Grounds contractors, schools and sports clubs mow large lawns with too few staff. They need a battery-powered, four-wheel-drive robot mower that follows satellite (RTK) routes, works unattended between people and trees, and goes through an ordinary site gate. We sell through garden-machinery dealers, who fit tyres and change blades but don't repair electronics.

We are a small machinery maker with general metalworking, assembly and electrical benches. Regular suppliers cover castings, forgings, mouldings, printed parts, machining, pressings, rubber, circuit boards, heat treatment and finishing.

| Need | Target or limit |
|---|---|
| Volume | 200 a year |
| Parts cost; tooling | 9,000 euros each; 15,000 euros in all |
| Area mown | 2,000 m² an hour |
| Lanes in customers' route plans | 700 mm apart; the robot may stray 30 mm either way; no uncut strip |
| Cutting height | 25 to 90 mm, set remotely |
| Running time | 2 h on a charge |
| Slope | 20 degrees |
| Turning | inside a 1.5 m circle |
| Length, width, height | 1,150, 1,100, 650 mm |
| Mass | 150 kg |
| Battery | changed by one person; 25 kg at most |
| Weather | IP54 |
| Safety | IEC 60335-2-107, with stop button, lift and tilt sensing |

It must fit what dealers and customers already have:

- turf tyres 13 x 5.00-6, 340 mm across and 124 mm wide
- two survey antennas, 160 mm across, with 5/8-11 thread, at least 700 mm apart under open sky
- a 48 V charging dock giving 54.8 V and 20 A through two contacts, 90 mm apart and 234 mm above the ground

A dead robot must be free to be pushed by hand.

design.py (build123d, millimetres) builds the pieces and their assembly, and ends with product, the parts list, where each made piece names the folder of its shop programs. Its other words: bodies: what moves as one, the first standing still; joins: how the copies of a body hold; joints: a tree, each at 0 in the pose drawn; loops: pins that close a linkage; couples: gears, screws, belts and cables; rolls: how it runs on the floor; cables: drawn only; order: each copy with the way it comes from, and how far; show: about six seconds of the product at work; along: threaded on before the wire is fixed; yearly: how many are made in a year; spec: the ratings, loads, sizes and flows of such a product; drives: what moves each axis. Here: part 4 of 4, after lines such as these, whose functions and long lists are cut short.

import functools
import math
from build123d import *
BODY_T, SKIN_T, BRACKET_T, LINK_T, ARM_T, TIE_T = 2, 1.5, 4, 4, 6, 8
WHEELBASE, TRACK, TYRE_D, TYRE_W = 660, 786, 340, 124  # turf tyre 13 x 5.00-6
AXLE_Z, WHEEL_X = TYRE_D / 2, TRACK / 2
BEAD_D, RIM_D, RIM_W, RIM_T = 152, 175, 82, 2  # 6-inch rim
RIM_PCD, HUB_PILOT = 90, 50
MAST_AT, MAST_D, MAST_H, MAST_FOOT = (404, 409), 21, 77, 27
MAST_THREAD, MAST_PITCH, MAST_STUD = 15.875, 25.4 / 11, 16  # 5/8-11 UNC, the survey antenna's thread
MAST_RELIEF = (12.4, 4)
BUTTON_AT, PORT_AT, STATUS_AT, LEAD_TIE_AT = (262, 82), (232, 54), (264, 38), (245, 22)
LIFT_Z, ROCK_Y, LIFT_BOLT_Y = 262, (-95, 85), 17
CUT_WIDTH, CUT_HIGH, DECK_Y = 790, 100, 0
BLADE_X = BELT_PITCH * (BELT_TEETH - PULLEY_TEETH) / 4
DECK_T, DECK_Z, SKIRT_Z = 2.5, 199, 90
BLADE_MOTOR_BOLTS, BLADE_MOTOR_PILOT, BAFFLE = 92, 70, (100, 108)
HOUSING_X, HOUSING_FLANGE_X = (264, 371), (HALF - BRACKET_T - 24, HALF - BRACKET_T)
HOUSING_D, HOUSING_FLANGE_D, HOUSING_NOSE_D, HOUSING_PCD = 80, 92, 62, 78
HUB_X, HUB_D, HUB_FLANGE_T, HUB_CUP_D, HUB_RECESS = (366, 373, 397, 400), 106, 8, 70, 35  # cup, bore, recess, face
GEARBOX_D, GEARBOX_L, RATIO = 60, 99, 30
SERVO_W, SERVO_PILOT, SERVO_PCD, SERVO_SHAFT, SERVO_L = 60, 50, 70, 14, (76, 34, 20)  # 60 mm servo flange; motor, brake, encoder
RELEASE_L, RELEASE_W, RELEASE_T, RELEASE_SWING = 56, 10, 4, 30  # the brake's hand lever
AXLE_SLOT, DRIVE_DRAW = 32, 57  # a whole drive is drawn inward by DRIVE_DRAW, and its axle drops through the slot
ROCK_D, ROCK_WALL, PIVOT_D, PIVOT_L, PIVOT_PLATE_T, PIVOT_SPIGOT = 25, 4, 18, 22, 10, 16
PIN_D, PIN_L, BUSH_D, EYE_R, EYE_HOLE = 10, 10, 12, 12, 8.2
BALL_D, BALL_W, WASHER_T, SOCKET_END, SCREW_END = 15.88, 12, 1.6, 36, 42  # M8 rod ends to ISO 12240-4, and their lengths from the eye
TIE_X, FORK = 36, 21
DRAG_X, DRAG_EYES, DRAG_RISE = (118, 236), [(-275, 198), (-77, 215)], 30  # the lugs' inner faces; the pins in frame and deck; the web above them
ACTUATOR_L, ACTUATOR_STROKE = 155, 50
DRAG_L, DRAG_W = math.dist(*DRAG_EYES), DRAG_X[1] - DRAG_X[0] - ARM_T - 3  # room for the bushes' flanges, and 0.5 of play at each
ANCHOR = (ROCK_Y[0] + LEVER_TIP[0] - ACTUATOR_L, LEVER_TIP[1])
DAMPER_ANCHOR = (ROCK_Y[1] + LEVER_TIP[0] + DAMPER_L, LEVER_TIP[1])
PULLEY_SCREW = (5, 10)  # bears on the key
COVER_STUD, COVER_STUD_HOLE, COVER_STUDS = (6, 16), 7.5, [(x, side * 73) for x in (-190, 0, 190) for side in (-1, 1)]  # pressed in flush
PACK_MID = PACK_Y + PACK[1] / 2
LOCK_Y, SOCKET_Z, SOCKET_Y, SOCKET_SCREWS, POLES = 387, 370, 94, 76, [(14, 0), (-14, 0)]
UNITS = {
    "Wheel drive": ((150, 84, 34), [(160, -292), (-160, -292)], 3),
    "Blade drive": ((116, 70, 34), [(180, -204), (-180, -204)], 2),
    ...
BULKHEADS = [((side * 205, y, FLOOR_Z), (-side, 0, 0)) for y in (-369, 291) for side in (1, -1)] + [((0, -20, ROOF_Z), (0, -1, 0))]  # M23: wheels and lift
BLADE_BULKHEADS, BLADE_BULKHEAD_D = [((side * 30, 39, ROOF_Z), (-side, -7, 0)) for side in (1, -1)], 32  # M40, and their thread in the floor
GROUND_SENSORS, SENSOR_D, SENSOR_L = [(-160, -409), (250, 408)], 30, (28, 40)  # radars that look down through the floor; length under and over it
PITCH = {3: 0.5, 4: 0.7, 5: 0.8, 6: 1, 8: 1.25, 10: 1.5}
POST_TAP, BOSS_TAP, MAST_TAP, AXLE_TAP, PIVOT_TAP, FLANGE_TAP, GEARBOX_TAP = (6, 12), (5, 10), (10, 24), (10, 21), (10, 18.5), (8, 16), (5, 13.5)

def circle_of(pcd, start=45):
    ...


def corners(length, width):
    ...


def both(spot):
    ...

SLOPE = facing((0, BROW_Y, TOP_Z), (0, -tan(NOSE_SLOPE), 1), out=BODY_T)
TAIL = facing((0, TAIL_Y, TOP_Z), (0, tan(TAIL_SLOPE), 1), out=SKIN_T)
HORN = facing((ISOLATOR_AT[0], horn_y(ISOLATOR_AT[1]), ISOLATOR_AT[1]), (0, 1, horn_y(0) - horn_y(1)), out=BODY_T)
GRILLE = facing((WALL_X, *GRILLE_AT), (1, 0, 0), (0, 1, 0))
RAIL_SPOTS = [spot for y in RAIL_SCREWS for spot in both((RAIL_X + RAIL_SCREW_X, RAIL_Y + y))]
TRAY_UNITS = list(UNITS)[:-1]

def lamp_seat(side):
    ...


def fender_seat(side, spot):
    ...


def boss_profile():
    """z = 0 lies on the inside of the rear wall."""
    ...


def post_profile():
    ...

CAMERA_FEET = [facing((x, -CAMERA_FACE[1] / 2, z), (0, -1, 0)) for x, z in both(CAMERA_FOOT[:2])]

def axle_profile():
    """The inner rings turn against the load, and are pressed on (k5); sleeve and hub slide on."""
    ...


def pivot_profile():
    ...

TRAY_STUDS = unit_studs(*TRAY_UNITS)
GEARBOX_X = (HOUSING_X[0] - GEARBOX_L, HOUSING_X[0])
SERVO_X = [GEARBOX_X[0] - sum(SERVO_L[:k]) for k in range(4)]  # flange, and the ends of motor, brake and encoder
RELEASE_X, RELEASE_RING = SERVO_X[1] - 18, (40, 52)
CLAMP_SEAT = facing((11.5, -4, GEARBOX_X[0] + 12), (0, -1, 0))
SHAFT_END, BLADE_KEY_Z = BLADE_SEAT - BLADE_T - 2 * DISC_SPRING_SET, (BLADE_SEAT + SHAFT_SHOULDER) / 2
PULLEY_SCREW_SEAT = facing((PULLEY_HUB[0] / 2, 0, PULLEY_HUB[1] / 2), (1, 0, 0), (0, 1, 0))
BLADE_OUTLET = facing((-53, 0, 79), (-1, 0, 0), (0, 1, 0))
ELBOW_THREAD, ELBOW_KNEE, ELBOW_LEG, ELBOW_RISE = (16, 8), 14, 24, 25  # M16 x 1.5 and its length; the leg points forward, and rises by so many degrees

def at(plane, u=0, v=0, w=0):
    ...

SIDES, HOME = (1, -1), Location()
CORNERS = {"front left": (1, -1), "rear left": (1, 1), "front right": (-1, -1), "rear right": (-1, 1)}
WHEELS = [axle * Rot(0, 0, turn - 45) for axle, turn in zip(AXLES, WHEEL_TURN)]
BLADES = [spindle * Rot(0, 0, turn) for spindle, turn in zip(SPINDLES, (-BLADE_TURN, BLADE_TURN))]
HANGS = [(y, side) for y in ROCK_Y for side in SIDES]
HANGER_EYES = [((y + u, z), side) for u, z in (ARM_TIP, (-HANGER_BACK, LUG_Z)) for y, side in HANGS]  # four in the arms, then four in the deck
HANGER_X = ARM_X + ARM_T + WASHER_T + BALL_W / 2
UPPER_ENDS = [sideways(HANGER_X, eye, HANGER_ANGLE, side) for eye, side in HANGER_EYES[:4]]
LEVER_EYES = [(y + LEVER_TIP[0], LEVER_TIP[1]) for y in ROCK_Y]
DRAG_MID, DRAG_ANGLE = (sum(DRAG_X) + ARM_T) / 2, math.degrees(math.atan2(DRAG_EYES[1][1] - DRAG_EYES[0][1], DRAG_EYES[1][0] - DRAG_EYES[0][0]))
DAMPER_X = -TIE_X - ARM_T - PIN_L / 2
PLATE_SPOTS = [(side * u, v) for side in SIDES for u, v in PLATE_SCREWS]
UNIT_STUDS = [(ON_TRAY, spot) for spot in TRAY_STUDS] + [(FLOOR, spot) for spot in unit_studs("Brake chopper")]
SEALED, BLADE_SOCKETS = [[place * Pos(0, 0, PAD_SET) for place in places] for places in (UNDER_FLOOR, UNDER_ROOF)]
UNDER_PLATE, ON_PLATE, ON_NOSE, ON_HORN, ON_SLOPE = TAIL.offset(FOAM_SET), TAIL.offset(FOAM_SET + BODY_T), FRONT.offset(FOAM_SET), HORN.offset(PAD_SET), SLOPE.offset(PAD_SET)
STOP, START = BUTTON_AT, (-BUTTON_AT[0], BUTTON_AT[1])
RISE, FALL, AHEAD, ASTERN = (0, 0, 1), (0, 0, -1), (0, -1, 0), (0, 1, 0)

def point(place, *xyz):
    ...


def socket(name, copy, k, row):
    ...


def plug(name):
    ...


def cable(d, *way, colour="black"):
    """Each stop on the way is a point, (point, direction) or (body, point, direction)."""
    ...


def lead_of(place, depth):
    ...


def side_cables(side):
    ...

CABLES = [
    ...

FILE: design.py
    cable(3, lead_of(at(GRILLE, w=-BODY_T), 16), ((268, -170, 380), AHEAD), (240, -300, 405), ((90, -345, 410), (-1, 0, 0)), (plug("speaker"), FALL)),
    cable(5, lead_of(at(ON_PLATE, *STOP), 34), ((225, 360, 368), AHEAD), ((185, 200, 415), AHEAD), (40, -30, 432), ((6, -215, 425), AHEAD), (plug("stop"), FALL), colour="yellow"),
    cable(4, lead_of(at(ON_PLATE, *START), 28), ((-225, 360, 375), AHEAD), ((-185, 200, 415), AHEAD), (-30, -30, 434), ((-8, -280, 434), AHEAD), (plug("start"), FALL)),
    *[cable(3, lead_of(at(ON_PLATE, *p), 18), ((s * 245, 330, 405), AHEAD), ((s * 200, 150, 430), AHEAD), (30 + s * 30, -45, 436), ((27 + s * 4, -280, 438), AHEAD), (plug("status"), FALL))
      for s, p in zip(SIDES, both(STATUS_AT))],
    cable(4, lead_of(at(ON_PLATE, *PORT_AT), 18), ((205, 350, 400), AHEAD), ((170, 130, 428), AHEAD), ((-60, 10, 415), (-1, -0.3, 0)), (-170, -45, 410), (socket("Computer", 0, 1, 1), FALL), colour="blue"),
    cable(3, ((-22, SOCKET_Y - 16, SOCKET_Z - 6), AHEAD), ((-20, -100, 368), AHEAD), ((-34, -290, 385), AHEAD), (plug("pack"), FALL), colour="grey"),
    *side_cables(1), *side_cables(-1),
]


# ---------------------------------------------------------------- The product


def n(name, *numbers):
    return [f"{name}-{k}" for k in numbers]


def all_of(name, count, share=0):
    """Copies 1 to count, or the next count of them for each share."""
    return n(name, *range(share * count + 1, (share + 1) * count + 1))


def made(name, material, finish, **more):
    return {name: {"folder": name.lower().replace(" ", "_"), "material": material, "finish": finish, **more}}


def bought(name, what, finish=None, grams=None, material=None, **more):
    return {name: {"bought": what, **{k: v for k, v in (("finish", finish), ("grams", grams), ("material", material)) if v}, **more}}


def thread(d, z0, z1, spots=((0, 0),), male=False, pitch=None):
    return [{"male": male, "d": d, "pitch": pitch or PITCH[d], "from": [*spot, z0], "to": [*spot, z1]} for spot in spots]


def blind(tap, z, way=-1, spots=((0, 0),)):
    return thread(tap[0], z, z + way * tap[1], spots)


def nut(name, d, pitch, height=4, material="brass", finish="nickel"):
    return bought(name, f"lock nut M{d} x {pitch}", finish, round(d * height / 20, 1), material, threads=thread(d, 0, -height, pitch=pitch))


STEEL, ALUMINIUM, PAINT, BLACK, ZINC = "mild steel S235", "aluminium 6061-T6", "#34363a paint", "#141414 paint", "zinc steel"
DARK, BLACK_ZINC, PLASTIC, RUBBER = "blackened steel", "black zinc steel", "#18181a plastic", "black rubber"
BEARING = "sealed deep-groove ball bearing 6205-2RS, 25 x 52 x 15"
PACK_SOCKET = "blind-mate socket 200 A, floating by 2 mm, with two power contacts of 8 mm, and charging and signal contacts"
GEARBOX = "planetary gearbox 60 mm, 30:1, 44 N m, hollow output 18, IP65, with an O-ring on its pilot"
SERVO = "servo motor 60 mm, 48 V 400 W 3000 rpm 1.27 N m, with spring brake 1.3 N m, its latching hand release with switch, and encoder, IP65"
CUTTER = "brushless deck motor 48 V 850 W 3000 rpm, sealed, with Hall sensors and a keyed shaft 20"
RAM = "electric linear actuator 12 V, 1500 N, 6 mm/s, stroke 50, with potentiometer and end switches, IP66"
DASHPOT = "hydraulic damper 8/19 with bushed eyes 10, stroke 60, length 204, 500 N at 0.1 m/s pushed in, free pulled out"
ANTENNA = "GNSS survey antenna 160 mm, 5/8-11 thread, TNC socket"
LIDAR = "dome lidar 360 degrees, 12 V 6.5 W, lead with an M8 plug"
CAMERA = "stereo depth camera with colour eye, USB, 5 V 2 W"
LAMP = "LED lamp 12 V 3 W, 6 diodes, 120 x 28"
STOP_BUTTON = "metal emergency stop switch, M16 barrel, red mushroom head 30, 2 NC contacts, IP65"
UPPER_END, LOWER_END = [f"maintenance-free rod end with {kind} thread M8, bore 8, ISO 12240-4" for kind in ("female", "male")]
RUBBER_BUFFER = "rubber buffer 25 x 40, 55 Shore A, female thread M6"

PIECES = {}

for entry in [
    *[made(name, STEEL, PAINT) for name in ("Floor", "Left wall", "Right wall", "Nose", "Cheek", "Top panel", "Rear wall", "Left front fender", "Right front fender", "Left rear fender",
                                            "Right rear fender", "Axle bracket", "Cross member", "Mast doubler", "Lid coaming", "Actuator lug", "Damper lug", "Drag lug", "Lock block", "Socket bracket",
                                            "Hatch", "Grille", "Left control plate", "Right control plate", "Deck top", "Deck skirt", "Front skid", "Rear skid", "Baffle",
                                            "Skirt lip", "Hanger rib", "Drag rib", "Drag ear")],
    *[made(name, "aluminium 5052-H32", PAINT) for name in ("Lid", "Belt cover")],
    made("Lid post", STEEL, PAINT, threads=blind(POST_TAP, post_profile()[-1][1])),
    made("Hatch boss", STEEL, PAINT, threads=blind(BOSS_TAP, boss_profile()[-1][1])),
    made("Rockshaft", "structural steel S355", ZINC),
    *[made(name, STEEL, ZINC) for name in ("Lift arm", "Tie lever", "Fork lever", "Tie rod", "Bearing spacer")],
    made("Drag link", STEEL, BLACK),
    made("Pivot plate", STEEL, ZINC, threads=thread(10, 0, PIVOT_PLATE_T, [(LIFT_BOLT_Y, 0)])),
    made("Pivot pin", "stainless steel 303", "stainless steel", threads=blind(PIVOT_TAP, pivot_profile()[-1][1])),
    made("Bearing housing", ALUMINIUM, "black anodised aluminium",
         threads=blind(FLANGE_TAP, HOUSING_FLANGE_X[1], -1, circle_of(HOUSING_PCD)) + blind(GEARBOX_TAP, HOUSING_X[0], 1, circle_of(SERVO_PCD, 0))),
    made("Axle", "steel C45", "bright steel", threads=blind(AXLE_TAP, axle_profile()[-1][1])),
    made("Seal sleeve", "stainless steel 420", "bright steel"),
    made("Hub", "steel C45", BLACK, threads=thread(8, WHEEL_X - RIM_T, WHEEL_X - RIM_T - HUB_FLANGE_T, circle_of(RIM_PCD))),
    made("Hub cap", "stainless steel 303", DARK),
    *[made(name, "steel DC01", BLACK) for name in ("Outer rim", "Inner rim")],
    *[made(name, "alloy steel 42CrMo4", DARK) for name in ("Blade", "Blade washer")],
    made("Blade adapter", "steel C45", ZINC),
    *[made(name, "foam", "black foam") for name in ("Lid gasket", "Hatch gasket", "Plate gasket", "Camera gasket")],  # closed-cell EPDM
    made("Battery rail", "acetal (POM)", "white plastic"),
    made("Dock block", "acetal (POM)", PLASTIC),
    made("Camera housing", "PA12", PLASTIC),
    made("Camera seal", "rubber EPDM", "#e8793a rubber"),
    made("Lidar gasket", "rubber EPDM", RUBBER),
    made("Tray", "aluminium 5052-H32", "aluminium"),
    made("Heat sink", "aluminium 6063-T6", "black anodised aluminium"),  # sinks, tray and drives lie on heat paste, which is not drawn
    made("Mast", ALUMINIUM, "polished aluminium", threads=blind(MAST_TAP, 0, 1) + thread(MAST_THREAD, MAST_H + MAST_RELIEF[1], MAST_H + MAST_STUD, male=True, pitch=MAST_PITCH)),
    *[made(name, "FR4", "green plastic") for name in ("Control board", "Power board")],

    bought("Tyre", "turf tyre 13 x 5.00-6 with inner tube and TR13 valve", "#2a2a2c rubber", 2100, "rubber"),
    bought("Bearing outer ring", BEARING, "bright steel", 90, "bearing steel 100Cr6"),
    bought("Bearing inner ring", BEARING, "bright steel", 38, "bearing steel 100Cr6"),
    bought("Circlip", "bore circlip DIN 472 52 x 2, groove 55 x 2.15", DARK, 9, "spring steel"),
    bought("Shaft seal", "rotary shaft seal 30 x 47 x 7, type AS, nbr", RUBBER, 15, "rubber"),
    bought("Hub key", "parallel key DIN6885 A 8 x 7 x 20, steel C45", "bright steel", 8, "steel C45"),
    bought("Gearbox key", "parallel key DIN6885 A 6 x 6 x 25, steel C45", "bright steel", 7, "steel C45"),
    bought("Blade key", "parallel key DIN6885 A 6 x 6 x 63, steel C45", "bright steel", 17, "steel C45"),
    bought("Gearbox case", GEARBOX, BLACK, 800, "steel", threads=thread(5, GEARBOX_X[0], GEARBOX_X[0] + 12, circle_of(SERVO_PCD))),
    bought("Gearbox output", GEARBOX, "bright steel", 300, "steel"),
    bought("Gearbox input", GEARBOX, "bright steel", 120, "steel",
           threads=[{"male": False, "d": 4, "pitch": 0.7, "from": point(at(CLAMP_SEAT), 0, 0, -4.75), "to": point(at(CLAMP_SEAT), 0, 0, -15)}]),
    bought("Clamp plug", "push-in blanking plug 8 mm", PLASTIC, 0.4, "pa6"),
    bought("Wheel motor stator", SERVO, BLACK, 850, "aluminium"),
    bought("Wheel motor rotor", SERVO, "bright steel", 330, "steel"),
    bought("Wheel motor brake", SERVO, BLACK, 380, "steel"),
    bought("Brake lever", SERVO, "red paint", 40, "steel"),
    bought("Wheel motor encoder", SERVO, PLASTIC, 60, "aluminium"),
    bought("Blade motor stator", CUTTER, "aluminium", 2300, "aluminium",
           threads=thread(8, 0, 14, corners(BLADE_MOTOR_BOLTS, BLADE_MOTOR_BOLTS))
           + [{"male": False, "d": ELBOW_THREAD[0], "pitch": 1.5, "from": point(at(BLADE_OUTLET)), "to": point(at(BLADE_OUTLET, w=-ELBOW_THREAD[1] - 2))}]),
    bought("Blade motor elbow", "elbow cable gland M16 x 1.5, 90 degrees, swivelling, cable 7 to 11 mm, nylon, with its O-ring, IP68", PLASTIC, 12, "pa6",
           threads=thread(ELBOW_THREAD[0], 0, -ELBOW_THREAD[1], male=True, pitch=1.5)),
    bought("Blade motor rotor", CUTTER, "bright steel", 1100, "steel", threads=thread(10, SHAFT_END, SHAFT_END + 28)),
    bought("Actuator case", RAM, "aluminium", 673, "aluminium"),
    bought("Actuator rod", RAM, "chrome", 217, "stainless steel"),
    bought("Damper tube", DASHPOT, BLACK, 95, "steel"),
    bought("Damper rod", DASHPOT, "chrome", 60, "steel"),
    bought("Damper pin", "grooved clevis pin 10 x 28, steel 8.8, zinc-plated", ZINC, 21, "steel 8.8"),
    bought("Damper clip", "DIN6799 8"),
    bought("Rockshaft bush", "flanged plain bush 18 x 20 x 17, flange 26, plastic", "dark grey plastic", 2, "pa6"),
    bought("Link bush", "flanged plain bush 10 x 12 x 5, flange 18, plastic", "dark grey plastic", 0.4, "pa6"),
    bought("Tie bush", "flanged plain bush 10 x 12 x 9, flange 18, plastic", "dark grey plastic", 0.6, "pa6"),
    bought("Link pin", "shoulder screw 10 x 10, M8, ISO 7379, 12.9", DARK, 20.4, "steel 12.9", threads=thread(8, -2.8, -13, male=True)),
    bought("Drag pin", "grooved clevis pin 10 x 130, steel 8.8, zinc-plated", ZINC, 84, "steel 8.8"),
    bought("Drag clip", "DIN6799 8"),
    bought("Upper rod end", UPPER_END, ZINC, 34, "zinc steel", threads=[{"male": False, "d": 8, "pitch": PITCH[8], "from": [SOCKET_END, 0, 0], "to": [SOCKET_END - 16, 0, 0]}]),
    bought("Lower rod end", LOWER_END, ZINC, 22, "zinc steel", threads=[{"male": True, "d": 8, "pitch": PITCH[8], "from": [17, 0, 0], "to": [SCREW_END, 0, 0]}]),
    *[bought(name, what, "bright steel", 10, "bearing steel 100Cr6") for name, what in (("Upper ball", UPPER_END), ("Lower ball", LOWER_END))],
    bought("Timing pulley", "timing pulley HTD 8M, 24 teeth, 20 mm belt, bore 20, keyway in line with a groove, hard anodised", "anodised aluminium", 195, "aluminium 6061",
           threads=[{"male": False, "d": PULLEY_SCREW[0], "pitch": PITCH[5], "from": point(at(PULLEY_SCREW_SEAT)), "to": point(at(PULLEY_SCREW_SEAT, w=-PULLEY_SCREW[1]))}]),
    bought("Timing belt", "timing belt round-tooth 8 mm (HTD 8M), 20 wide, endless, 960 long, 120 teeth", RUBBER, 92, "rubber", flexible=True),
    bought("Shear pin", "slotted spring pin ISO 13337 4 x 12, light duty, 8 kN", "oiled spring steel", 0.5, "spring steel"),
    bought("Cover stud", "STUD M6x16"),
    bought("Cover nut", "flange lock nut M6 with nylon insert, DIN 6926, class 8, zinc-plated", ZINC, 4, "steel, class 8", threads=thread(6, 0, 6.5)),
    bought("Blade disc spring", "disc spring DIN 2093 A, 40 x 20.4 x 2.25, free height 3.15, fitted at 2.55 with 5800 N", DARK, 16.4, "spring steel 51CrV4"),
    bought("Buffer plate", RUBBER_BUFFER, ZINC, 10, "zinc steel", threads=thread(6, 0, 8)),
    bought("Buffer rubber", RUBBER_BUFFER, RUBBER, 21, "rubber"),
    bought("Clevis pin", "grooved clevis pin 6 x 37, steel 8.8, zinc-plated", ZINC, 9, "steel 8.8"),
    bought("Clevis clip", "DIN6799 5"),
    bought("Battery", "battery pack LiFePO4 48 V 48 Ah, 100 A steady and 200 A for 10 s, with BMS protection, thermistor and a fused one-way charging port", "#26364a paint", 20500, "steel",
           threads=thread(12, 17, 0, [(0, LOCK_Y - PACK_MID)], pitch=1.5)),
    bought("Pack socket", PACK_SOCKET, PLASTIC, 60, "pbt"),
    bought("Socket pole", PACK_SOCKET, "silver", 14, "copper"),
    bought("Locking pin", "index plunger M12x1.5, pin 6, with rest position", "black", 35, "steel", threads=thread(12, 0, -17, male=True, pitch=1.5)),
    bought("Isolator", "battery isolator switch 48 V 200 A, IP67", "red plastic", 160, "pa6"),
    bought("Dock contact", "sprung charging contact M12, 30 A, nickel-plated copper", "nickel", 35, "copper", threads=thread(12, 12, -21, male=True, pitch=1)),
    bought("Gland", "cable gland M20 x 1.5, cable 7 to 13 mm, nylon, IP68", PLASTIC, 13, "pa6", threads=thread(20, 0, -9, male=True, pitch=1.5)),
    bought("Gland washer", "flat EPDM sealing washer 20 x 25 x 1", RUBBER, 0.2, "rubber"),
    bought("Bulkhead socket", "M23 motor socket 30 A with signal contacts, panel thread M20 x 1.5, IP67", "nickel", 40, "brass",
           threads=thread(20, 0, -9, male=True, pitch=1.5) + thread(23, 6, 16, male=True, pitch=1)),
    bought("Bulkhead plug", "angled M23 motor plug 30 A with signal contacts and coupling nut, IP67", "nickel", 70, "zinc", threads=thread(23, 5, 16, pitch=1)),
    bought("Blade socket washer", "flat EPDM sealing washer 32 x 40 x 1", RUBBER, 0.5, "rubber"),
    bought("Blade socket", "M40 motor socket 70 A with signal contacts, panel thread M32 x 1.5, IP67", "nickel", 130, "zinc",
           threads=thread(BLADE_BULKHEAD_D, 0, -10, male=True, pitch=1.5) + thread(40, 7, 20, male=True, pitch=1.5)),
    bought("Blade plug", "angled M40 motor plug 70 A with signal contacts and coupling nut, IP67", "nickel", 260, "zinc", threads=thread(40, 6, 20, pitch=1.5)),
    bought("Ground sensor", "radar distance sensor M30, 60 GHz, 12 V 1 W, farthest echo, window contact, 4 to 20 mA output and test input, with its hood and O-ring, IP67",
           PLASTIC, 90, "pbt", threads=thread(SENSOR_D, 0, -30, male=True, pitch=1.5)),
    nut("Gland nut", 20, 1.5, 6, "pa6", PLASTIC), nut("Contact nut", 12, 1), nut("Puck nut", 12, 1), nut("Vent nut", 12, 1.5), nut("Port nut", 12, 1),
    nut("Button nut", 16, 1), nut("Status nut", 8, 0.75, 3), nut("Sensor nut", SENSOR_D, 1.5, 5, "pa6", PLASTIC), nut("Blade socket nut", BLADE_BULKHEAD_D, 1.5, 7, "pa6", PLASTIC),
    bought("Wheel drive", "dual servo drive 48 V, 2 x 25 A peak, CAN, with enable input and brake outputs", "black anodised aluminium", 480, "aluminium"),
    bought("Blade drive", "brushless motor drive 48 V 25 A, 50 A peak, CAN, brakes the motor when its power or enable fails", "aluminium", 320, "aluminium"),
    bought("Computer", "fanless navigation computer 12 V 15 W", "#3a4a66 paint", 520, "aluminium"),
    bought("RTK receiver", "dual-antenna RTK receiver with inertial sensor, 5 V 2 W", "#a02020 paint", 110, "aluminium"),
    bought("Radio", "4G modem and 2.4 GHz handset receiver, 5 V 3 W", "grey paint", 110, "aluminium"),
    bought("Converter", "DC-DC converter 48 V to 12 V 10 A, fused", "aluminium", 260, "aluminium"),
    bought("Contactor", "contactor 200 A with precharge and mirror contact, coil 12 V", PLASTIC, 300, "pbt"),
    bought("Main fuse", "fuse 125 A 58 V in its holder", PLASTIC, 80, "pbt"),
    bought("Tilt switch", "damped tilt switch 12 V, contact opens at 30 degrees", PLASTIC, 50, "pbt"),
    bought("Brake chopper", "brake chopper with resistor and fuse, clamps at 56 V, 300 W, 1500 W for 1 s", "aluminium", 420, "aluminium"),
    bought("Grille sleeve", "spacer sleeve 5.3 x 10 x 5", BLACK_ZINC, 2, "steel"),
    bought("Antenna base", ANTENNA, "#dcdad2 paint", 260, "aluminium", threads=thread(MAST_THREAD, 0, MAST_STUD + 2, pitch=MAST_PITCH)),
    bought("Antenna bumper", ANTENNA, RUBBER, 30, "rubber"),
    bought("Antenna dome", ANTENNA, "#eceef4 plastic", 110, "asa"),
    bought("Antenna plug", ANTENNA, PLASTIC, 15, "brass"),  # the TNC plug belongs to the lead, and is screwed on
    bought("Fender grommet", "snap-in rubber grommet for a 30 mm hole, 5 mm cable, 1.5 mm panel", RUBBER, 5, "rubber"),
    bought("Wall grommet", "snap-in rubber grommet for a 12 mm hole, 5 mm cable, 2 mm panel", RUBBER, 1, "rubber"),
    bought("Lidar grommet", "slit snap-in rubber grommet for a 12 mm hole, 4 mm cable, 1.5 mm panel", RUBBER, 1, "rubber"),
    bought("Lidar base", LIDAR, BLACK, 215, "aluminium"),
    bought("Lidar dome", LIDAR, "#08080a plastic", 50, "pc"),
    bought("Puck", "puck antenna 50 mm, 4G and 2.4 GHz, M12 stud", "#2c2d30 plastic", 45, "abs", threads=thread(12, 0, -12, male=True, pitch=1)),
    bought("Hole plug", "rubber blanking plug for a 13 mm hole, domed head 17, 2 mm panel", "#2c2d30 rubber", 0.7, "rubber"),
    bought("Camera", CAMERA, BLACK, 75, "aluminium", threads=[{"male": False, "d": 3, "pitch": PITCH[3], "from": point(at(foot)), "to": point(at(foot, w=-6.5))} for foot in CAMERA_FEET]),
    bought("Camera window", CAMERA, "#08080a plastic", 5, "pc"),
    bought("Depth lens", CAMERA, "chrome", 1, "glass"),
    bought("Colour lens", CAMERA, "dark grey plastic", 1, "glass"),
    bought("Lamp gasket", "flat EPDM gasket for the lamp, 120 x 28 x 1", RUBBER, 3, "rubber"),
    bought("Isolator gasket", "flat EPDM gasket for the isolator, 70 x 52 x 1", RUBBER, 3, "rubber"),
    bought("Lamp base", LAMP, BLACK, 40, "aluminium"),
    bought("Lamp lens", LAMP, "#fbfdff plastic", 12, "pc"),
    bought("Speaker", "weatherproof mylar loudspeaker, 50 across, 8 ohm, 1 W", ZINC, 37, "zinc steel"),
    # Vent, buttons, signal lamps and port seal on the O-rings under their collars, which come with them and are not drawn
    bought("Vent", "breather vent M12 x 1.5 with its O-ring, IP67", DARK, 12, "stainless steel", threads=thread(12, 0, -9, male=True, pitch=1.5)),
    bought("Stop body", STOP_BUTTON, "chrome", 16, "pa6", threads=thread(16, 0, -10, male=True, pitch=1)),
    bought("Stop head", STOP_BUTTON, "#c8141c plastic", 6, "pa6"),
    bought("Start button", "panel push button 16 mm, raised, 3 A, IP65", DARK, 18, "stainless steel", threads=thread(16, 0, -10, male=True, pitch=1)),
    bought("Status lamp", "LED signal lamp 8 mm, 12 V, IP65", "chrome", 5, "brass", threads=thread(8, 0, -10, male=True, pitch=0.75)),
    bought("Service port", "USB service socket M12 with flap, IP65", "dark grey plastic", 12, "pa6", threads=thread(12, 0, -10, male=True, pitch=1)),
    *[bought(f"{name} nut", "CLINCH M5") for name in ("Dock", "Grille", "Plate", "Isolator", "Socket")],
    bought("Tray nut", "CLINCH M6"), bought("Lamp nut", "CLINCH M4"), bought("Lidar nut", "CLINCH M3"), bought("Camera nut", "CLINCH M3"), bought("Standoff", "STANDOFF M3x10"),
    *[entry for name in ("Unit", "Sink") for entry in (bought(f"{name} stud", "STUD M4x12"), bought(f"{name} nut", "ISO10511 M4"))],
    bought("Hanger nut", "ISO7040 M8"), bought("Hanger lock nut", "ISO4035 M8"), bought("Link nut", "ISO4032 M8"), bought("Lead tie nut", "ISO4032 M3"), bought("Lead tie seal", "NYLON M3", PLASTIC),
    bought("Hanger washer", "ISO7089 M8"), bought("Blade motor washer", "ISO7089 M8"),
    bought("Lid washer", "ISO7089 M6", BLACK_ZINC), bought("Lift washer", "ISO7089 M10", "stainless steel"), bought("Mast washer", "ISO7089 M10"),
    # All screws but those of lid and hatch go in with thread lock, which also seals the threads that pass the skin
    *[bought(f"{name} screw", what, finish) for name, what, finish in (
        ("Lid", "ISO4762 M6x12", BLACK_ZINC), ("Plate", "ISO4762 M5x8", BLACK_ZINC), ("Grille", "ISO4762 M5x8", BLACK_ZINC), ("Hub", "ISO4762 M10x25", "stainless steel"), ("Housing", "ISO4762 M8x20", BLACK_ZINC),
        ("Rim", "ISO4762 M8x12", "stainless steel"), ("Pivot", "ISO7380 M10x20", "stainless steel"), ("Pivot plate", "ISO7380 M10x16", "stainless steel"),
        ("Lamp", "ISO7380 M4x12", "stainless steel"), ("Gearbox", "ISO4762 M5x20", None), ("Clamp", "ISO4762 M4x12", None), ("Motor", "ISO4762 M5x16", None), ("Blade motor", "ISO7380 M8x16", None),
        ("Blade", "ISO4017 M10x30", None), ("Pulley", "ISO4026 M5x10", "stainless steel"), ("Rail", "TAPPING 4.2x16", None), ("Camera", "ISO4762 M3x8", None), ("Socket", "ISO4762 M5x10", None), ("Hatch", "ISO4762 M5x10", BLACK_ZINC),
        ("Isolator", "ISO4762 M5x10", BLACK_ZINC), ("Dock", "ISO4762 M5x30", None), ("Tray", "ISO4762 M6x10", None), ("Hanger", "ISO4762 M8x30", None), ("Board", "ISO4762 M3x8", None),
        ("Mast", "ISO7380 M10x25", None), ("Lidar", "ISO4762 M3x25", BLACK_ZINC), ("Camera housing", "ISO4762 M3x10", None),
        ("Buffer", "ISO7380 M6x8", BLACK_ZINC), ("Sleeve", "ISO4762 M5x12", BLACK_ZINC), ("Lead tie", "ISO7380 M3x8", BLACK_ZINC))],
]:
    PIECES.update(entry)

HANGERS = ["front left hanger", "front right hanger", "rear left hanger", "rear right hanger"]
RIBS = all_of("Hanger rib", 2) + all_of("Drag rib", 2) + all_of("Drag ear", 2)
SKIDS = ["Front skid-1", "Rear skid-1"]
CHAMBERS = all_of("Skirt lip", 2) + all_of("Baffle", 2)
COVER_STUD_COPIES, COVER_NUTS = [all_of(piece, len(COVER_STUDS)) for piece in ("Cover stud", "Cover nut")]


def hanger_bolts(*numbers):
    return [copy for piece in ("Hanger washer", "Hanger screw", "Hanger nut") for copy in n(piece, *numbers)]


BODIES = {
    "frame": ["Floor-1"],
    **{f"{end} rockshaft": [f"{piece}-{k + 1}" for piece in ("Rockshaft", "Tie lever", "Link pin", "Link nut")] + hanger_bolts(2 * k + 1, 2 * k + 2)
       + [copy for piece in ("Rockshaft bush", "Lift arm", "Upper ball") for copy in all_of(piece, 2, k)] + more
       for k, (end, more) in enumerate((("front", all_of("Fork lever", 2) + ["Clevis pin-2", "Clevis clip-2"]), ("rear", ["Tie lever-3", "Link pin-3", "Link nut-3"])))},
    "tie rod": ["Tie rod-1"] + all_of("Tie bush", 2),
    **{name: [f"{piece}-{k}" for piece in ("Upper rod end", "Lower rod end", "Hanger lock nut")] for k, name in enumerate(HANGERS, 1)},
    "left drag link": ["Drag link-1"] + all_of("Link bush", 4),
    "right drag link": ["Drag link-2"] + all_of("Link bush", 4, 1),
    "actuator": ["Actuator case-1"],
    "actuator rod": ["Actuator rod-1"],
    "damper": ["Damper tube-1"],
    "damper rod": ["Damper rod-1"],
    "deck": (["Deck top-1"] + all_of("Deck skirt", 2) + CHAMBERS + RIBS + SKIDS + ["Timing belt-1", "Belt cover-1"] + COVER_STUD_COPIES + COVER_NUTS
             + all_of("Blade motor stator", 2) + all_of("Blade motor elbow", 2) + all_of("Blade motor washer", 8) + all_of("Blade motor screw", 8) + all_of("Lower ball", 4) + hanger_bolts(5, 6, 7, 8) + n("Drag pin", 3, 4) + n("Drag clip", 3, 4)),
    **{name: [f"{piece}-{k}" for piece in ("Blade", "Blade motor rotor", "Blade key", "Timing pulley", "Pulley screw", "Blade adapter", "Blade washer", "Blade screw")]
       + n("Blade disc spring", k, k + 2) + all_of("Shear pin", 2, k - 1)
       for k, name in ((1, "left blade"), (2, "right blade"))},
}
JOINTS, DRIVES, COUPLES, JOINS = [], [], [], []
X = [1, 0, 0]
for k, (name, (side, end)) in enumerate(CORNERS.items(), 1):
    centre = [side * WHEEL_X, end * WHEELBASE / 2, AXLE_Z]
    BODIES[f"{name} wheel"] = ([f"{piece}-{k}" for piece in ("Axle", "Hub key", "Gearbox key", "Gearbox output", "Bearing spacer", "Seal sleeve", "Hub", "Hub cap", "Hub screw", "Tyre", "Outer rim", "Inner rim")]
                               + all_of("Bearing inner ring", 2, k - 1) + all_of("Rim screw", 4, k - 1))
    BODIES[f"{name} rotor"] = [f"Wheel motor rotor-{k}", f"Gearbox input-{k}", f"Clamp screw-{k}"]
    JOINTS += [{"name": f"{name} {part}", "type": "hinge", "on": "frame", "moves": f"{name} {part}", "at": [side * x, *centre[1:]], "axis": X} for part, x in (("wheel", WHEEL_X), ("rotor", SERVO_X[0]))]
    BODIES[f"{name} brake lever"] = [f"Brake lever-{k}"]
    JOINTS.append({"name": f"{name} brake lever", "type": "hinge", "on": "frame", "moves": f"{name} brake lever", "at": [side * (RELEASE_X + RELEASE_T / 2), *centre[1:]], "axis": [side, 0, 0],
                   "range": [0, RELEASE_SWING], "holds_by": [f"Brake lever-{k}", f"Wheel motor brake-{k}"]})
    COUPLES.append({"follows": f"{name} rotor", "drive": f"{name} wheel", "ratio": RATIO, "between": [f"Gearbox input-{k}", f"Gearbox output-{k}"], "unit": True})
    # 1.27 N m x 30 x 0.9; the drive limits the peak to the gearbox's 70 N m; 100 rpm is 6.4 km/h
    DRIVES.append({"joint": f"{name} wheel", "by": [f"Wheel motor stator-{k}", f"Wheel motor rotor-{k}"], "rated": 34, "peak": 70, "speed": 600, "brake": True})
    JOINS += [[f"Wheel motor rotor-{k}", f"Gearbox input-{k}", "clamp"], [f"Clamp plug-{k}", f"Gearbox case-{k}", "press"],
              [f"Shaft seal-{k}", f"Bearing housing-{k}", "press"], [f"Circlip-{k}", f"Bearing housing-{k}", "snap"],
              *([ring, f"Axle-{k}", "press"] for ring in all_of("Bearing inner ring", 2, k - 1)), [f"Inner rim-{k}", f"Outer rim-{k}", "weld"],
              [f"Axle bracket-{k}", f"Cross member-{1 if end < 0 else 2}", "weld"], [f"Axle bracket-{k}", "Floor-1", "weld"], [f"Axle bracket-{k}", "Left wall-1" if side > 0 else "Right wall-1", "weld"]]


def hinge(name, on, x, spot):
    return {"name": name, "type": "hinge", "on": on, "moves": name, "at": [x, *spot], "axis": X}


def pin_loop(first, second, x, spot):
    return {"between": [first, second], "at": [x, *spot], "axis": X}


TIE_MID, DRAG_LEG = TIE_X + ARM_T + PIN_L / 2, DRAG_MID + (DRAG_W - LINK_T) / 2
JOINTS += [
    hinge("actuator", "frame", 0, ANCHOR),
    {"name": "deck lift", "type": "slide", "on": "actuator", "moves": "actuator rod", "at": [0, *LEVER_EYES[0]], "axis": [0, 1, 0], "range": [0, ACTUATOR_STROKE]},  # cut height 100 to 20
    hinge("front rockshaft", "frame", 0, (ROCK_Y[0], LIFT_Z)),
    hinge("rear rockshaft", "frame", 0, (ROCK_Y[1], LIFT_Z)),
    hinge("damper", "frame", DAMPER_X, DAMPER_ANCHOR),  # after a bump it lets the deck down onto the actuator's pin at 0.17 m/s at most
    {"name": "damper rod", "type": "slide", "on": "damper", "moves": "damper rod", "at": [DAMPER_X, *LEVER_EYES[1]], "axis": [0, 1, 0]},
    hinge("tie rod", "front rockshaft", TIE_MID, LEVER_EYES[0]),
    *[hinge(name, name.split()[0] + " rockshaft", side * HANGER_X, eye) for name, (eye, side) in zip(HANGERS, HANGER_EYES)],
    *[hinge(name, "frame", side * DRAG_LEG, DRAG_EYES[0]) for name, side in zip(("left drag link", "right drag link"), SIDES)],
    hinge("deck", "left drag link", DRAG_LEG, DRAG_EYES[1]),
    *[{"name": name, "type": "hinge", "on": "deck", "moves": name, "at": [side * BLADE_X, DECK_Y, DECK_Z], "axis": [0, 0, -1]} for name, side in (("left blade", 1), ("right blade", -1))],
]
LOOPS = [pin_loop("actuator rod", "front rockshaft", 0, LEVER_EYES[0]), pin_loop("tie rod", "rear rockshaft", TIE_MID, LEVER_EYES[1]), pin_loop("right drag link", "deck", -DRAG_LEG, DRAG_EYES[1]),
         pin_loop("damper rod", "rear rockshaft", DAMPER_X, LEVER_EYES[1]), *[pin_loop(name, "deck", side * HANGER_X, eye) for name, (eye, side) in zip(HANGERS, HANGER_EYES[4:])]]
DRIVES += [{"joint": "deck lift", "by": ["Actuator case-1", "Actuator rod-1"], "rated": 1500, "peak": 1500, "speed": 6, "brake": True},
           *[{"joint": name, "by": [f"Blade motor stator-{k}", f"Blade motor rotor-{k}"], "rated": 2.7, "peak": 5.4, "speed": 18000} for k, name in ((1, "left blade"), (2, "right blade"))]]
COUPLES.append({"follows": "right blade", "drive": "left blade", "between": n("Timing pulley", 2, 1), "belt": "Timing belt-1"})


def joined(how, host, copies):
    return [[copy, host, how] for copy in copies]


WALLS = ["Left wall-1", "Right wall-1"]
CHOPPER_STUDS, CHOPPER_NUTS = [n(piece, len(UNIT_STUDS) - 1, len(UNIT_STUDS)) for piece in ("Unit stud", "Unit nut")]
JOINS += [  # MIG and TIG seams, ground flush outside; the beads, which also close the bends' reliefs, are not drawn
    *joined("weld", "Floor-1", WALLS + ["Nose-1", "Rear wall-1", "Lock block-1", "Socket bracket-1"] + all_of("Damper lug", 2) + all_of("Cheek", 2) + all_of("Drag lug", 4) + all_of("Actuator lug", 2) + all_of("Cross member", 2)),
    *joined("weld", "Top panel-1", WALLS + ["Nose-1", "Rear wall-1"] + all_of("Lid post", 7) + all_of("Lid coaming", 2)), ["Lid coaming-1", "Lid coaming-2", "weld"],
    *joined("weld", "Rear wall-1", all_of("Hatch boss", 4)), *joined("weld", "Cross member-1", all_of("Drag lug", 4)),
    *joined("weld", "Mast doubler-1", ["Left wall-1", "Left rear fender-1"]), *joined("weld", "Mast doubler-2", ["Right wall-1", "Right rear fender-1"]),
    *joined("weld", "Left wall-1", ["Nose-1", "Rear wall-1", "Cheek-1", "Left front fender-1", "Left rear fender-1"]),
    *joined("weld", "Right wall-1", ["Nose-1", "Rear wall-1", "Cheek-2", "Right front fender-1", "Right rear fender-1"]),
    *joined("weld", "Nose-1", all_of("Cheek", 2)), ["Cheek-1", "Left front fender-1", "weld"], ["Cheek-2", "Right front fender-1", "weld"],
    *joined("weld", "Deck top-1", all_of("Deck skirt", 2) + all_of("Baffle", 2) + RIBS),
    ["Deck skirt-1", "Deck skirt-2", "weld"], ["Baffle-1", "Deck skirt-2", "weld"], ["Baffle-2", "Deck skirt-1", "weld"],
    *joined("weld", "Deck skirt-1", SKIDS), *joined("weld", "Deck skirt-2", SKIDS), *[[f"Skirt lip-{k}", f"Deck skirt-{k}", "weld"] for k in (1, 2)],
    *joined("weld", "Rockshaft-1", n("Lift arm", 1, 2) + n("Tie lever", 1) + n("Fork lever", 1, 2)), *joined("weld", "Rockshaft-2", n("Lift arm", 3, 4) + n("Tie lever", 2, 3)),
    *joined("press", "Floor-1", all_of("Tray nut", 6) + all_of("Dock nut", 2) + all_of("Sink stud", 8) + CHOPPER_STUDS), *joined("press", "Left wall-1", all_of("Grille nut", 3)),
    *joined("press", "Top panel-1", all_of("Plate nut", len(PLATE_SPOTS))), *joined("press", "Rear wall-1", all_of("Isolator nut", 2)),
    *joined("press", "Socket bracket-1", all_of("Socket nut", 2)), *joined("press", "Cheek-1", n("Lamp nut", 1, 2)), *joined("press", "Cheek-2", n("Lamp nut", 3, 4)),
    *joined("press", "Tray-1", all_of("Unit stud", len(TRAY_STUDS)) + all_of("Standoff", 8)), *joined("press", "Nose-1", all_of("Lidar nut", 4) + all_of("Camera nut", 2)),
    *joined("press", "Pivot plate-1", n("Pivot pin", 1, 3)), *joined("press", "Pivot plate-2", n("Pivot pin", 2, 4)),
    *joined("press", "Rockshaft-1", n("Rockshaft bush", 1, 2)), *joined("press", "Rockshaft-2", n("Rockshaft bush", 3, 4)),
    *joined("press", "Tie rod-1", all_of("Tie bush", 2)),
    *joined("press", "Deck top-1", COVER_STUD_COPIES), *joined("press", "Blade adapter-1", n("Shear pin", 1, 2)), *joined("press", "Blade adapter-2", n("Shear pin", 3, 4)),
    *[join for k in (0, 1) for join in joined("press", f"Drag link-{k + 1}", all_of("Link bush", 4, k))],
    *[[f"Clevis clip-{k}", f"Clevis pin-{k}", "snap"] for k in (1, 2)], *[[f"Drag clip-{k}", f"Drag pin-{k}", "snap"] for k in (1, 2, 3, 4)], ["Damper clip-1", "Damper pin-1", "snap"],
    *joined("snap", "Nose-1", all_of("Hole plug", 2)), ["Lidar grommet-1", "Top panel-1", "snap"],
    ["Fender grommet-1", "Left rear fender-1", "snap"], ["Fender grommet-2", "Right rear fender-1", "snap"], *[[f"Wall grommet-{k}", wall, "snap"] for k, wall in enumerate(WALLS, 1)],
    ["Lid gasket-1", "Lid-1", "glue"], ["Hatch gasket-1", "Hatch-1", "glue"], ["Speaker-1", "Left wall-1", "glue"], ["Camera seal-1", "Camera housing-1", "glue"],
    ["Camera gasket-1", "Camera housing-1", "glue"], ["Lidar gasket-1", "Lidar base-1", "glue"],
    *joined("glue", "Nose-1", all_of("Puck", 2)),  # on adhesive sealing pads, which are not drawn
]


def put(copies, way=None, travel=30, **more):
    copies = [copies] if isinstance(copies, str) else copies
    return {"put": copies, **({"from": [round(v, 4) for v in way], "travel": travel} if way is not None else {}), **more}


def group(name, *steps):
    return {"group": name, "steps": list(steps)}


def by_side(piece, way, travel=30, first=1):
    """The left copy and the right one, each from its own side."""
    return [put(f"{piece} {first + k}" if piece.startswith("@") else f"{piece}-{first + k}", (side * way[0], *way[1:]), travel) for k, side in enumerate(SIDES)]


def by_lid(copies, *moves):
    """From inside the body: these moves, and then up through the lid's opening."""
    return put(copies, path=[*([round(v, 3) for v in move] for move in moves), [0, 0, 150]])


OUT, IN = (1, 0, 0), (-1, 0, 0)


def drive_unit(k, side):
    """Built and run on the bench, and fitted whole."""
    out, inward, one = (side, 0, 0), (-side, 0, 0), lambda *pieces: [f"{piece}-{k}" for piece in pieces]
    inner, outer = [[f"Bearing {race} ring-{2 * k - j}" for race in ("outer", "inner")] for j in (1, 0)]
    return [
        group(f"axle {k}", put(one("Axle")), put(one("Gearbox key"), Plane(WHEELS[k - 1]).x_dir, 10), put(inner, out, 115), put(one("Bearing spacer"), out, 100), put(outer, out, 55)),
        group(f"drive {k}", put(one("Bearing housing")), put(f"@axle {k}", inward, 135), put(one("Circlip"), inward, 50), put(one("Seal sleeve"), out, 40), put(one("Shaft seal"), out, 40),
              put(one("Gearbox case", "Gearbox output", "Gearbox input"), inward, 35), put(all_of("Gearbox screw", 4, k - 1), inward, 22),
              put([f"Wheel motor {part}-{k}" for part in ("stator", "rotor", "brake", "encoder")] + one("Brake lever"), inward, 35), put(all_of("Motor screw", 4, k - 1), inward, 18),
              put(one("Clamp screw"), FALL, 45), put(one("Clamp plug"), FALL, 20)),
        put(f"@drive {k}", path=[[-side * DRIVE_DRAW, 0, 0], [0, 0, -120]]),
        put(all_of("Housing screw", 4, k - 1), out, 22),
    ]


def hanger(k, side):
    """Screwed together to its length."""
    return [group(f"lower end {k}", put([f"Lower rod end-{k}", f"Lower ball-{k}"]), put(f"Hanger lock nut-{k}", -Plane(UPPER_ENDS[k - 1]).x_dir, 20)),
            group(f"hanger {k}", put(f"@lower end {k}"), put([f"Upper rod end-{k}", f"Upper ball-{k}"], -Plane(UPPER_ENDS[k - 1]).x_dir, 16))]

def road_wheel(k, side):
    out = (side, 0, 0)
    return [
        put(f"Hub key-{k}", Plane(WHEELS[k - 1]).x_dir, 10), put(f"Hub-{k}", out, 40), put(f"Hub cap-{k}", out, 10), put(f"Hub screw-{k}", out, 32),
        # The rim is welded and coated first; the tyre's beads are then levered over its flange, by way of the well
        group(f"wheel {k}", put(f"Outer rim-{k}"), put(f"Inner rim-{k}", (-side, 0, 0), 20), put(f"Tyre-{k}", out, 120)),
        put(f"@wheel {k}", out, 130), put(all_of("Rim screw", 4, k - 1), out, 14),
    ]


def outward(plane, way=1):
    return tuple(plane.z_dir * way)


CORNER_SIDES = [(k, side) for k, (side, _) in enumerate(CORNERS.values(), 1)]
ORDER = [
    # The body is welded in a fixture and powder coated
    put("Floor-1"), put(all_of("Tray nut", 6) + CHOPPER_STUDS, FALL, 14), put(all_of("Dock nut", 2) + all_of("Sink stud", 8), RISE, 14), put("Lock block-1", RISE, 100),
    group("socket bracket", put("Socket bracket-1"), put(all_of("Socket nut", 2), AHEAD, 8)), put("@socket bracket", RISE),
    put(all_of("Drag lug", 4) + all_of("Actuator lug", 2) + all_of("Damper lug", 2), FALL), put(all_of("Axle bracket", 4), FALL), put(all_of("Cross member", 2), FALL, 45),
    group("left wall", put("Left wall-1"), put(all_of("Grille nut", 3), IN, 8)), put("@left wall", OUT), put("Right wall-1", IN),
    group("rear wall", put("Rear wall-1"), put(all_of("Hatch boss", 4), AHEAD, 10), put(all_of("Isolator nut", 2), outward(HORN, -1), 8)), put("@rear wall", ASTERN, 100),
    group("nose", put("Nose-1"), put(all_of("Lidar nut", 4), outward(SLOPE, -1), 8), put(all_of("Camera nut", 2), ASTERN, 8)), put("@nose", AHEAD, 100),
    *[step for k, side in enumerate(SIDES) for step in (group(f"cheek {k + 1}", put(f"Cheek-{k + 1}"), put(all_of("Lamp nut", 2, k), outward(lamp_seat(side), -1), 8)),
                                                        put(f"@cheek {k + 1}", outward(lamp_seat(side)), 60))],
    group("top", put("Top panel-1"), put(all_of("Plate nut", len(PLATE_SPOTS)), outward(TAIL, -1), 8), put(all_of("Lid post", 7), RISE, 10), put("Lid coaming-1", RISE), put("Lid coaming-2", RISE)),
    put("@top", RISE, 60),
    put(["Left front fender-1", "Left rear fender-1"], RISE, 110), put(["Right front fender-1", "Right rear fender-1"], RISE, 110), put(all_of("Mast doubler", 2), FALL),
    put(all_of("Gland washer", len(SEALED)) + all_of("Blade socket washer", 2), FALL, 12),
    put(all_of("Gland", 2) + all_of("Bulkhead socket", len(BULKHEADS)) + all_of("Blade socket", 2), FALL, 12), put(all_of("Ground sensor", 2), FALL, 45),
    by_lid(n("Gland nut", 3, 4) + ["Sensor nut-1"], (0, 0, 110), (0, 150, 0)), by_lid(n("Gland nut", 1, 2, 5, 6) + ["Sensor nut-2"], (0, 0, 130), (0, -480, 0)),
    by_lid(["Gland nut-7"] + all_of("Blade socket nut", 2), (0, 0, 30), (0, -150, 0)),
    *[put(f"Battery rail-{k}", path=[[-side * 40, 0, 0], [0, 0, 12], [0, 300, 0]]) for k, side in enumerate(SIDES, 1)], put(all_of("Rail screw", len(RAIL_SPOTS)), FALL, 18),
    put(all_of("Heat sink", 2), FALL, 12), put(all_of("Sink nut", 8), FALL, 12),
    # Wheel drives
    *[step for k, side in CORNER_SIDES for step in drive_unit(k, side)],
    put(all_of("Bulkhead plug", 4), path=[[0, 0, -12], [0, -2.5, 0], [0, 0, -24], [0, -15, 0], [0, 0, -150]]), put(["Bulkhead plug-5"] + all_of("Blade plug", 2), FALL, 16),
    # Lift
    *[group(f"rockshaft {k}", put(f"Rockshaft-{k}"), *(by_side("Fork lever", OUT, 310) if k == 1 else [put("Tie lever-3", IN, 290)]), put(f"Tie lever-{k}", OUT, 290), *by_side("Lift arm", OUT, 60, 2 * k - 1),
            *by_side("Rockshaft bush", OUT, 20, 2 * k - 1)) for k in (1, 2)],
    *[group(f"pivot plate {k}", put(f"Pivot plate-{k}"), put(n("Pivot pin", k, k + 2), (-side, 0, 0), 12)) for k, side in enumerate(SIDES, 1)],
    *[step for k, (_, side) in enumerate(HANGS, 1) for step in hanger(k, side)],
    group("tie rod", put("Tie rod-1"), put(all_of("Tie bush", 2), IN, 10)),
    *[group(f"drag link {k + 1}", put(f"Drag link-{k + 1}"), put(all_of("Link bush", 2, 2 * k), OUT, 8), put(all_of("Link bush", 2, 2 * k + 1), IN, 8)) for k in (0, 1)],
    group("lift", put("@pivot plate 1"), put("@rockshaft 1", IN), put("@rockshaft 2", IN), put("@pivot plate 2", IN),
          put("@tie rod", OUT, 10), put(all_of("Link pin", 2), OUT, 25), put(all_of("Link nut", 2), IN, 8),
          *[step for k, (_, side) in enumerate(HANGS, 1) for out in [(side, 0, 0)] for step in (
              put(f"Hanger washer-{k}", out, 10), put(f"@hanger {k}", out, 10), put(f"Hanger screw-{k}", out, 32), put(f"Hanger nut-{k}", (-side, 0, 0), 12))]),
    put("@lift", FALL, 200),
    put(n("Lift washer", 1, 3, 5), OUT, 10), put(n("Lift washer", 2, 4, 6), IN, 10),
    put(n("Pivot screw", 1, 3) + n("Pivot plate screw", 1), OUT, 22), put(n("Pivot screw", 2, 4) + n("Pivot plate screw", 2), IN, 22),
    put(["Damper tube-1", "Damper rod-1"], FALL, 170), put("Link pin-3", IN, 25), put("Link nut-3", OUT, 8), put("Damper pin-1", IN, 30), put("Damper clip-1", FALL, 16),
    put(["Actuator case-1", "Actuator rod-1"], FALL, 170), put(all_of("Clevis pin", 2), IN, 40), put(all_of("Clevis clip", 2), FALL, 12),
    # Deck
    group("belt", put(all_of("Timing pulley", 2)), put("Timing belt-1", in_place="wound")),  # laid round both pulleys, with their keyways square to each other
    group("deck", put("Deck top-1"), put(COVER_STUD_COPIES, RISE, 18), put("Deck skirt-1", OUT, 420), put("Deck skirt-2", IN, 420), put(all_of("Baffle", 2), FALL, 110),
          put(all_of("Skirt lip", 2), FALL), put(SKIDS, FALL),
          put(RIBS, RISE), *by_side("@drag link", RISE), *by_side("Drag pin", IN, 132, 3), put(n("Drag clip", 3, 4), RISE, 16),
          put(all_of("Blade motor stator", 2) + all_of("Blade motor rotor", 2), RISE, 110), put(all_of("Blade motor washer", 8), FALL, 10), put(all_of("Blade motor screw", 8), FALL, 18),
          *by_side("Blade motor elbow", IN, 12),
          *[put(f"Blade key-{k}", Plane(blade).x_dir, 10) for k, blade in enumerate(BLADES, 1)], put("@belt", FALL, 110),
          *[put(f"Pulley screw-{k}", Plane(blade).x_dir, 12) for k, blade in enumerate(BLADES, 1)],
          # The left motor is levered out from its drag rib until the belt is tight, and its screws are tightened
          put("Belt cover-1", FALL, 110), put(COVER_NUTS, FALL, 14)),
    put("@deck", FALL, 200), *[put(f"Drag pin-{k}", path=[[-side * 132, 0, 0], [0, -12, 0], [0, 0, -150]]) for k, side in enumerate(SIDES, 1)], put(n("Drag clip", 1, 2), FALL, 16),
    *[step for k, (y, side) in enumerate(HANGS, 5) for step in (put(f"Hanger washer-{k}", AHEAD, 25), put(f"Hanger screw-{k}", (side, 0, 0), 32),
                                                                put(f"Hanger nut-{k}", path=[[-side * 12, 0, 0], [0, -35 if y < 0 else 85, 0], [side * 220, 0, 0]]))],
    # Fittings
    group("lidar", put(["Lidar base-1", "Lidar dome-1"]), put("Lidar gasket-1", outward(SLOPE, -1), 8)), put("@lidar", outward(SLOPE)), put(all_of("Lidar screw", 4), outward(SLOPE), 26), put("Lidar grommet-1", RISE, 8),
    put(all_of("Puck", 2) + all_of("Hole plug", 2), outward(SLOPE), 15), by_lid(all_of("Puck nut", 2), SLOPE.z_dir * -20, (0, 150, 0)),
    group("camera housing", put("Camera housing-1"), put("Camera gasket-1", ASTERN, 8)), put("@camera housing", AHEAD), put(all_of("Camera housing screw", 2), AHEAD, 42),
    put(["Camera-1", "Camera window-1", "Colour lens-1"] + all_of("Depth lens", 2), AHEAD, 40), put(all_of("Camera screw", 2), FALL, 14), put("Camera seal-1", AHEAD, 8),
    *[step for k, side in enumerate(SIDES) for out in [outward(lamp_seat(side))] for step in (
        put(f"Lamp gasket-{k + 1}", out), put([f"Lamp base-{k + 1}", f"Lamp lens-{k + 1}"], out), put(all_of("Lamp screw", 2, k), out, 14))],
    by_lid("Speaker-1", (-100, 0, 0)), put("Grille-1", OUT, 8), put(["Grille screw-1"] + all_of("Grille sleeve", 2), OUT, 10), put(all_of("Sleeve screw", 2), OUT, 14),
    put("Vent-1", OUT, 12), by_lid("Vent nut-1", (-100, 0, 0)),
    *by_side("Wall grommet", OUT, 8),
    *[step for k, side in enumerate(SIDES, 1) for up in [outward(fender_seat(side, MAST_AT))] for down in [outward(fender_seat(side, MAST_AT), -1)] for step in (
        put([f"Mast-{k}", f"Fender grommet-{k}"], up), put(f"Mast washer-{k}", down, 10), put(f"Mast screw-{k}", down, 26),
        put([f"Antenna {part}-{k}" for part in ("base", "bumper", "dome", "plug")], up))],
    group("left controls", put("Left control plate-1"), put(["Stop body-1", "Stop head-1", "Status lamp-1", "Service port-1", "Lead tie seal-1"], outward(TAIL), 40), put("Lead tie screw-1", outward(TAIL), 10),
          put(["Button nut-1", "Status nut-1", "Port nut-1", "Lead tie nut-1"], outward(TAIL, -1), 40)),
    group("right controls", put("Right control plate-1"), put(["Start button-1", "Status lamp-2"], outward(TAIL), 40), put(["Button nut-2", "Status nut-2"], outward(TAIL, -1), 40)),
    put(all_of("Plate gasket", 2), outward(TAIL)), put("@left controls", outward(TAIL), 45), put("@right controls", outward(TAIL), 45), put(all_of("Plate screw", len(PLATE_SPOTS)), outward(TAIL), 10),
    put("Isolator gasket-1", outward(HORN)), put("Isolator-1", outward(HORN), 45), put(all_of("Isolator screw", 2), outward(HORN), 12),
    group("dock", put("Dock block-1"), put(all_of("Dock contact", 2), ASTERN, 40), put(all_of("Contact nut", 2), AHEAD, 12)), put("@dock", FALL), put(all_of("Dock screw", 2), FALL, 32),
    # Electrics
    put("Brake chopper-1", RISE, 220), put(CHOPPER_NUTS, RISE, 12),
    group("tray", put("Tray-1"), put(all_of("Unit stud", len(TRAY_STUDS)) + all_of("Standoff", 8), FALL, 14),
          put([copy for name in TRAY_UNITS for copy in all_of(name, len(UNITS[name][1]))] + ["Control board-1", "Power board-1"], RISE), put(all_of("Unit nut", len(TRAY_STUDS)) + all_of("Board screw", 8), RISE, 12)),
    put("@tray", RISE, 160), put(all_of("Tray screw", 6), RISE, 12),
    put(["Pack socket-1"] + all_of("Socket pole", 2), ASTERN, 340), put(all_of("Socket screw", 2), ASTERN, 12),
    # Wheels, blades, battery, covers
    *[step for k, side in CORNER_SIDES for step in road_wheel(k, side)],
    *[step for k in (1, 2) for step in (group(f"adapter {k}", put(f"Blade adapter-{k}"), put(all_of("Shear pin", 2, k - 1), FALL, 12)), put(f"@adapter {k}", FALL, 55))],
    *[put(copies, FALL, 55) for copies in (all_of("Blade", 2), n("Blade disc spring", 1, 2), n("Blade disc spring", 3, 4),
                                           all_of("Blade washer", 2), all_of("Blade screw", 2))],
    put("Battery-1", ASTERN, 330), put("Locking pin-1", RISE, 26),
    group("hatch", put("Hatch-1"), put(["Hatch gasket-1"] + all_of("Buffer plate", 2) + all_of("Buffer rubber", 2), AHEAD, 10), put(all_of("Buffer screw", 2), ASTERN, 10)),
    put("@hatch", ASTERN, 90), put(all_of("Hatch screw", 4), ASTERN, 12),
    group("lid", put("Lid-1"), put("Lid gasket-1", FALL)), put("@lid", RISE, 60), put(all_of("Lid washer", 7), RISE, 10), put(all_of("Lid screw", 7), RISE, 14),
]

product = {
    "name": "Four-wheel-drive RTK robot mower",
    "yearly": 200,
    "pieces": PIECES,
    "bodies": BODIES,
    "joins": JOINS,
    "joints": JOINTS,
    "loops": LOOPS,
    "couples": COUPLES,
    "drives": DRIVES,
    "rolls": {"along": [0, -1, 0], "wheels": [[f"{name} wheel", f"Tyre-{k}"] for k, name in enumerate(CORNERS, 1)]},
    "cables": CABLES,
    "order": ORDER,
    "show": [
        {"light": True, "seconds": 0.5},
        {"move": {"deck lift": ACTUATOR_STROKE, "left blade": 720}, "seconds": 1.5},
        {"move": {"roll": 900, "left blade": 3600}, "seconds": 3, "steady": True},
        {"move": {"deck lift": 0, "left blade": 4320}, "seconds": 1.5},
    ],
    "spec": {"size": [1040, 1030, 550], "grams": 118000, "volts": 48, "ip": 54, "run_hours": 2,
             "loads": [*({"joint": f"{name} wheel", "newton_metres": 70} for name in CORNERS), {"joint": "deck lift", "newtons": 1500}]},
}
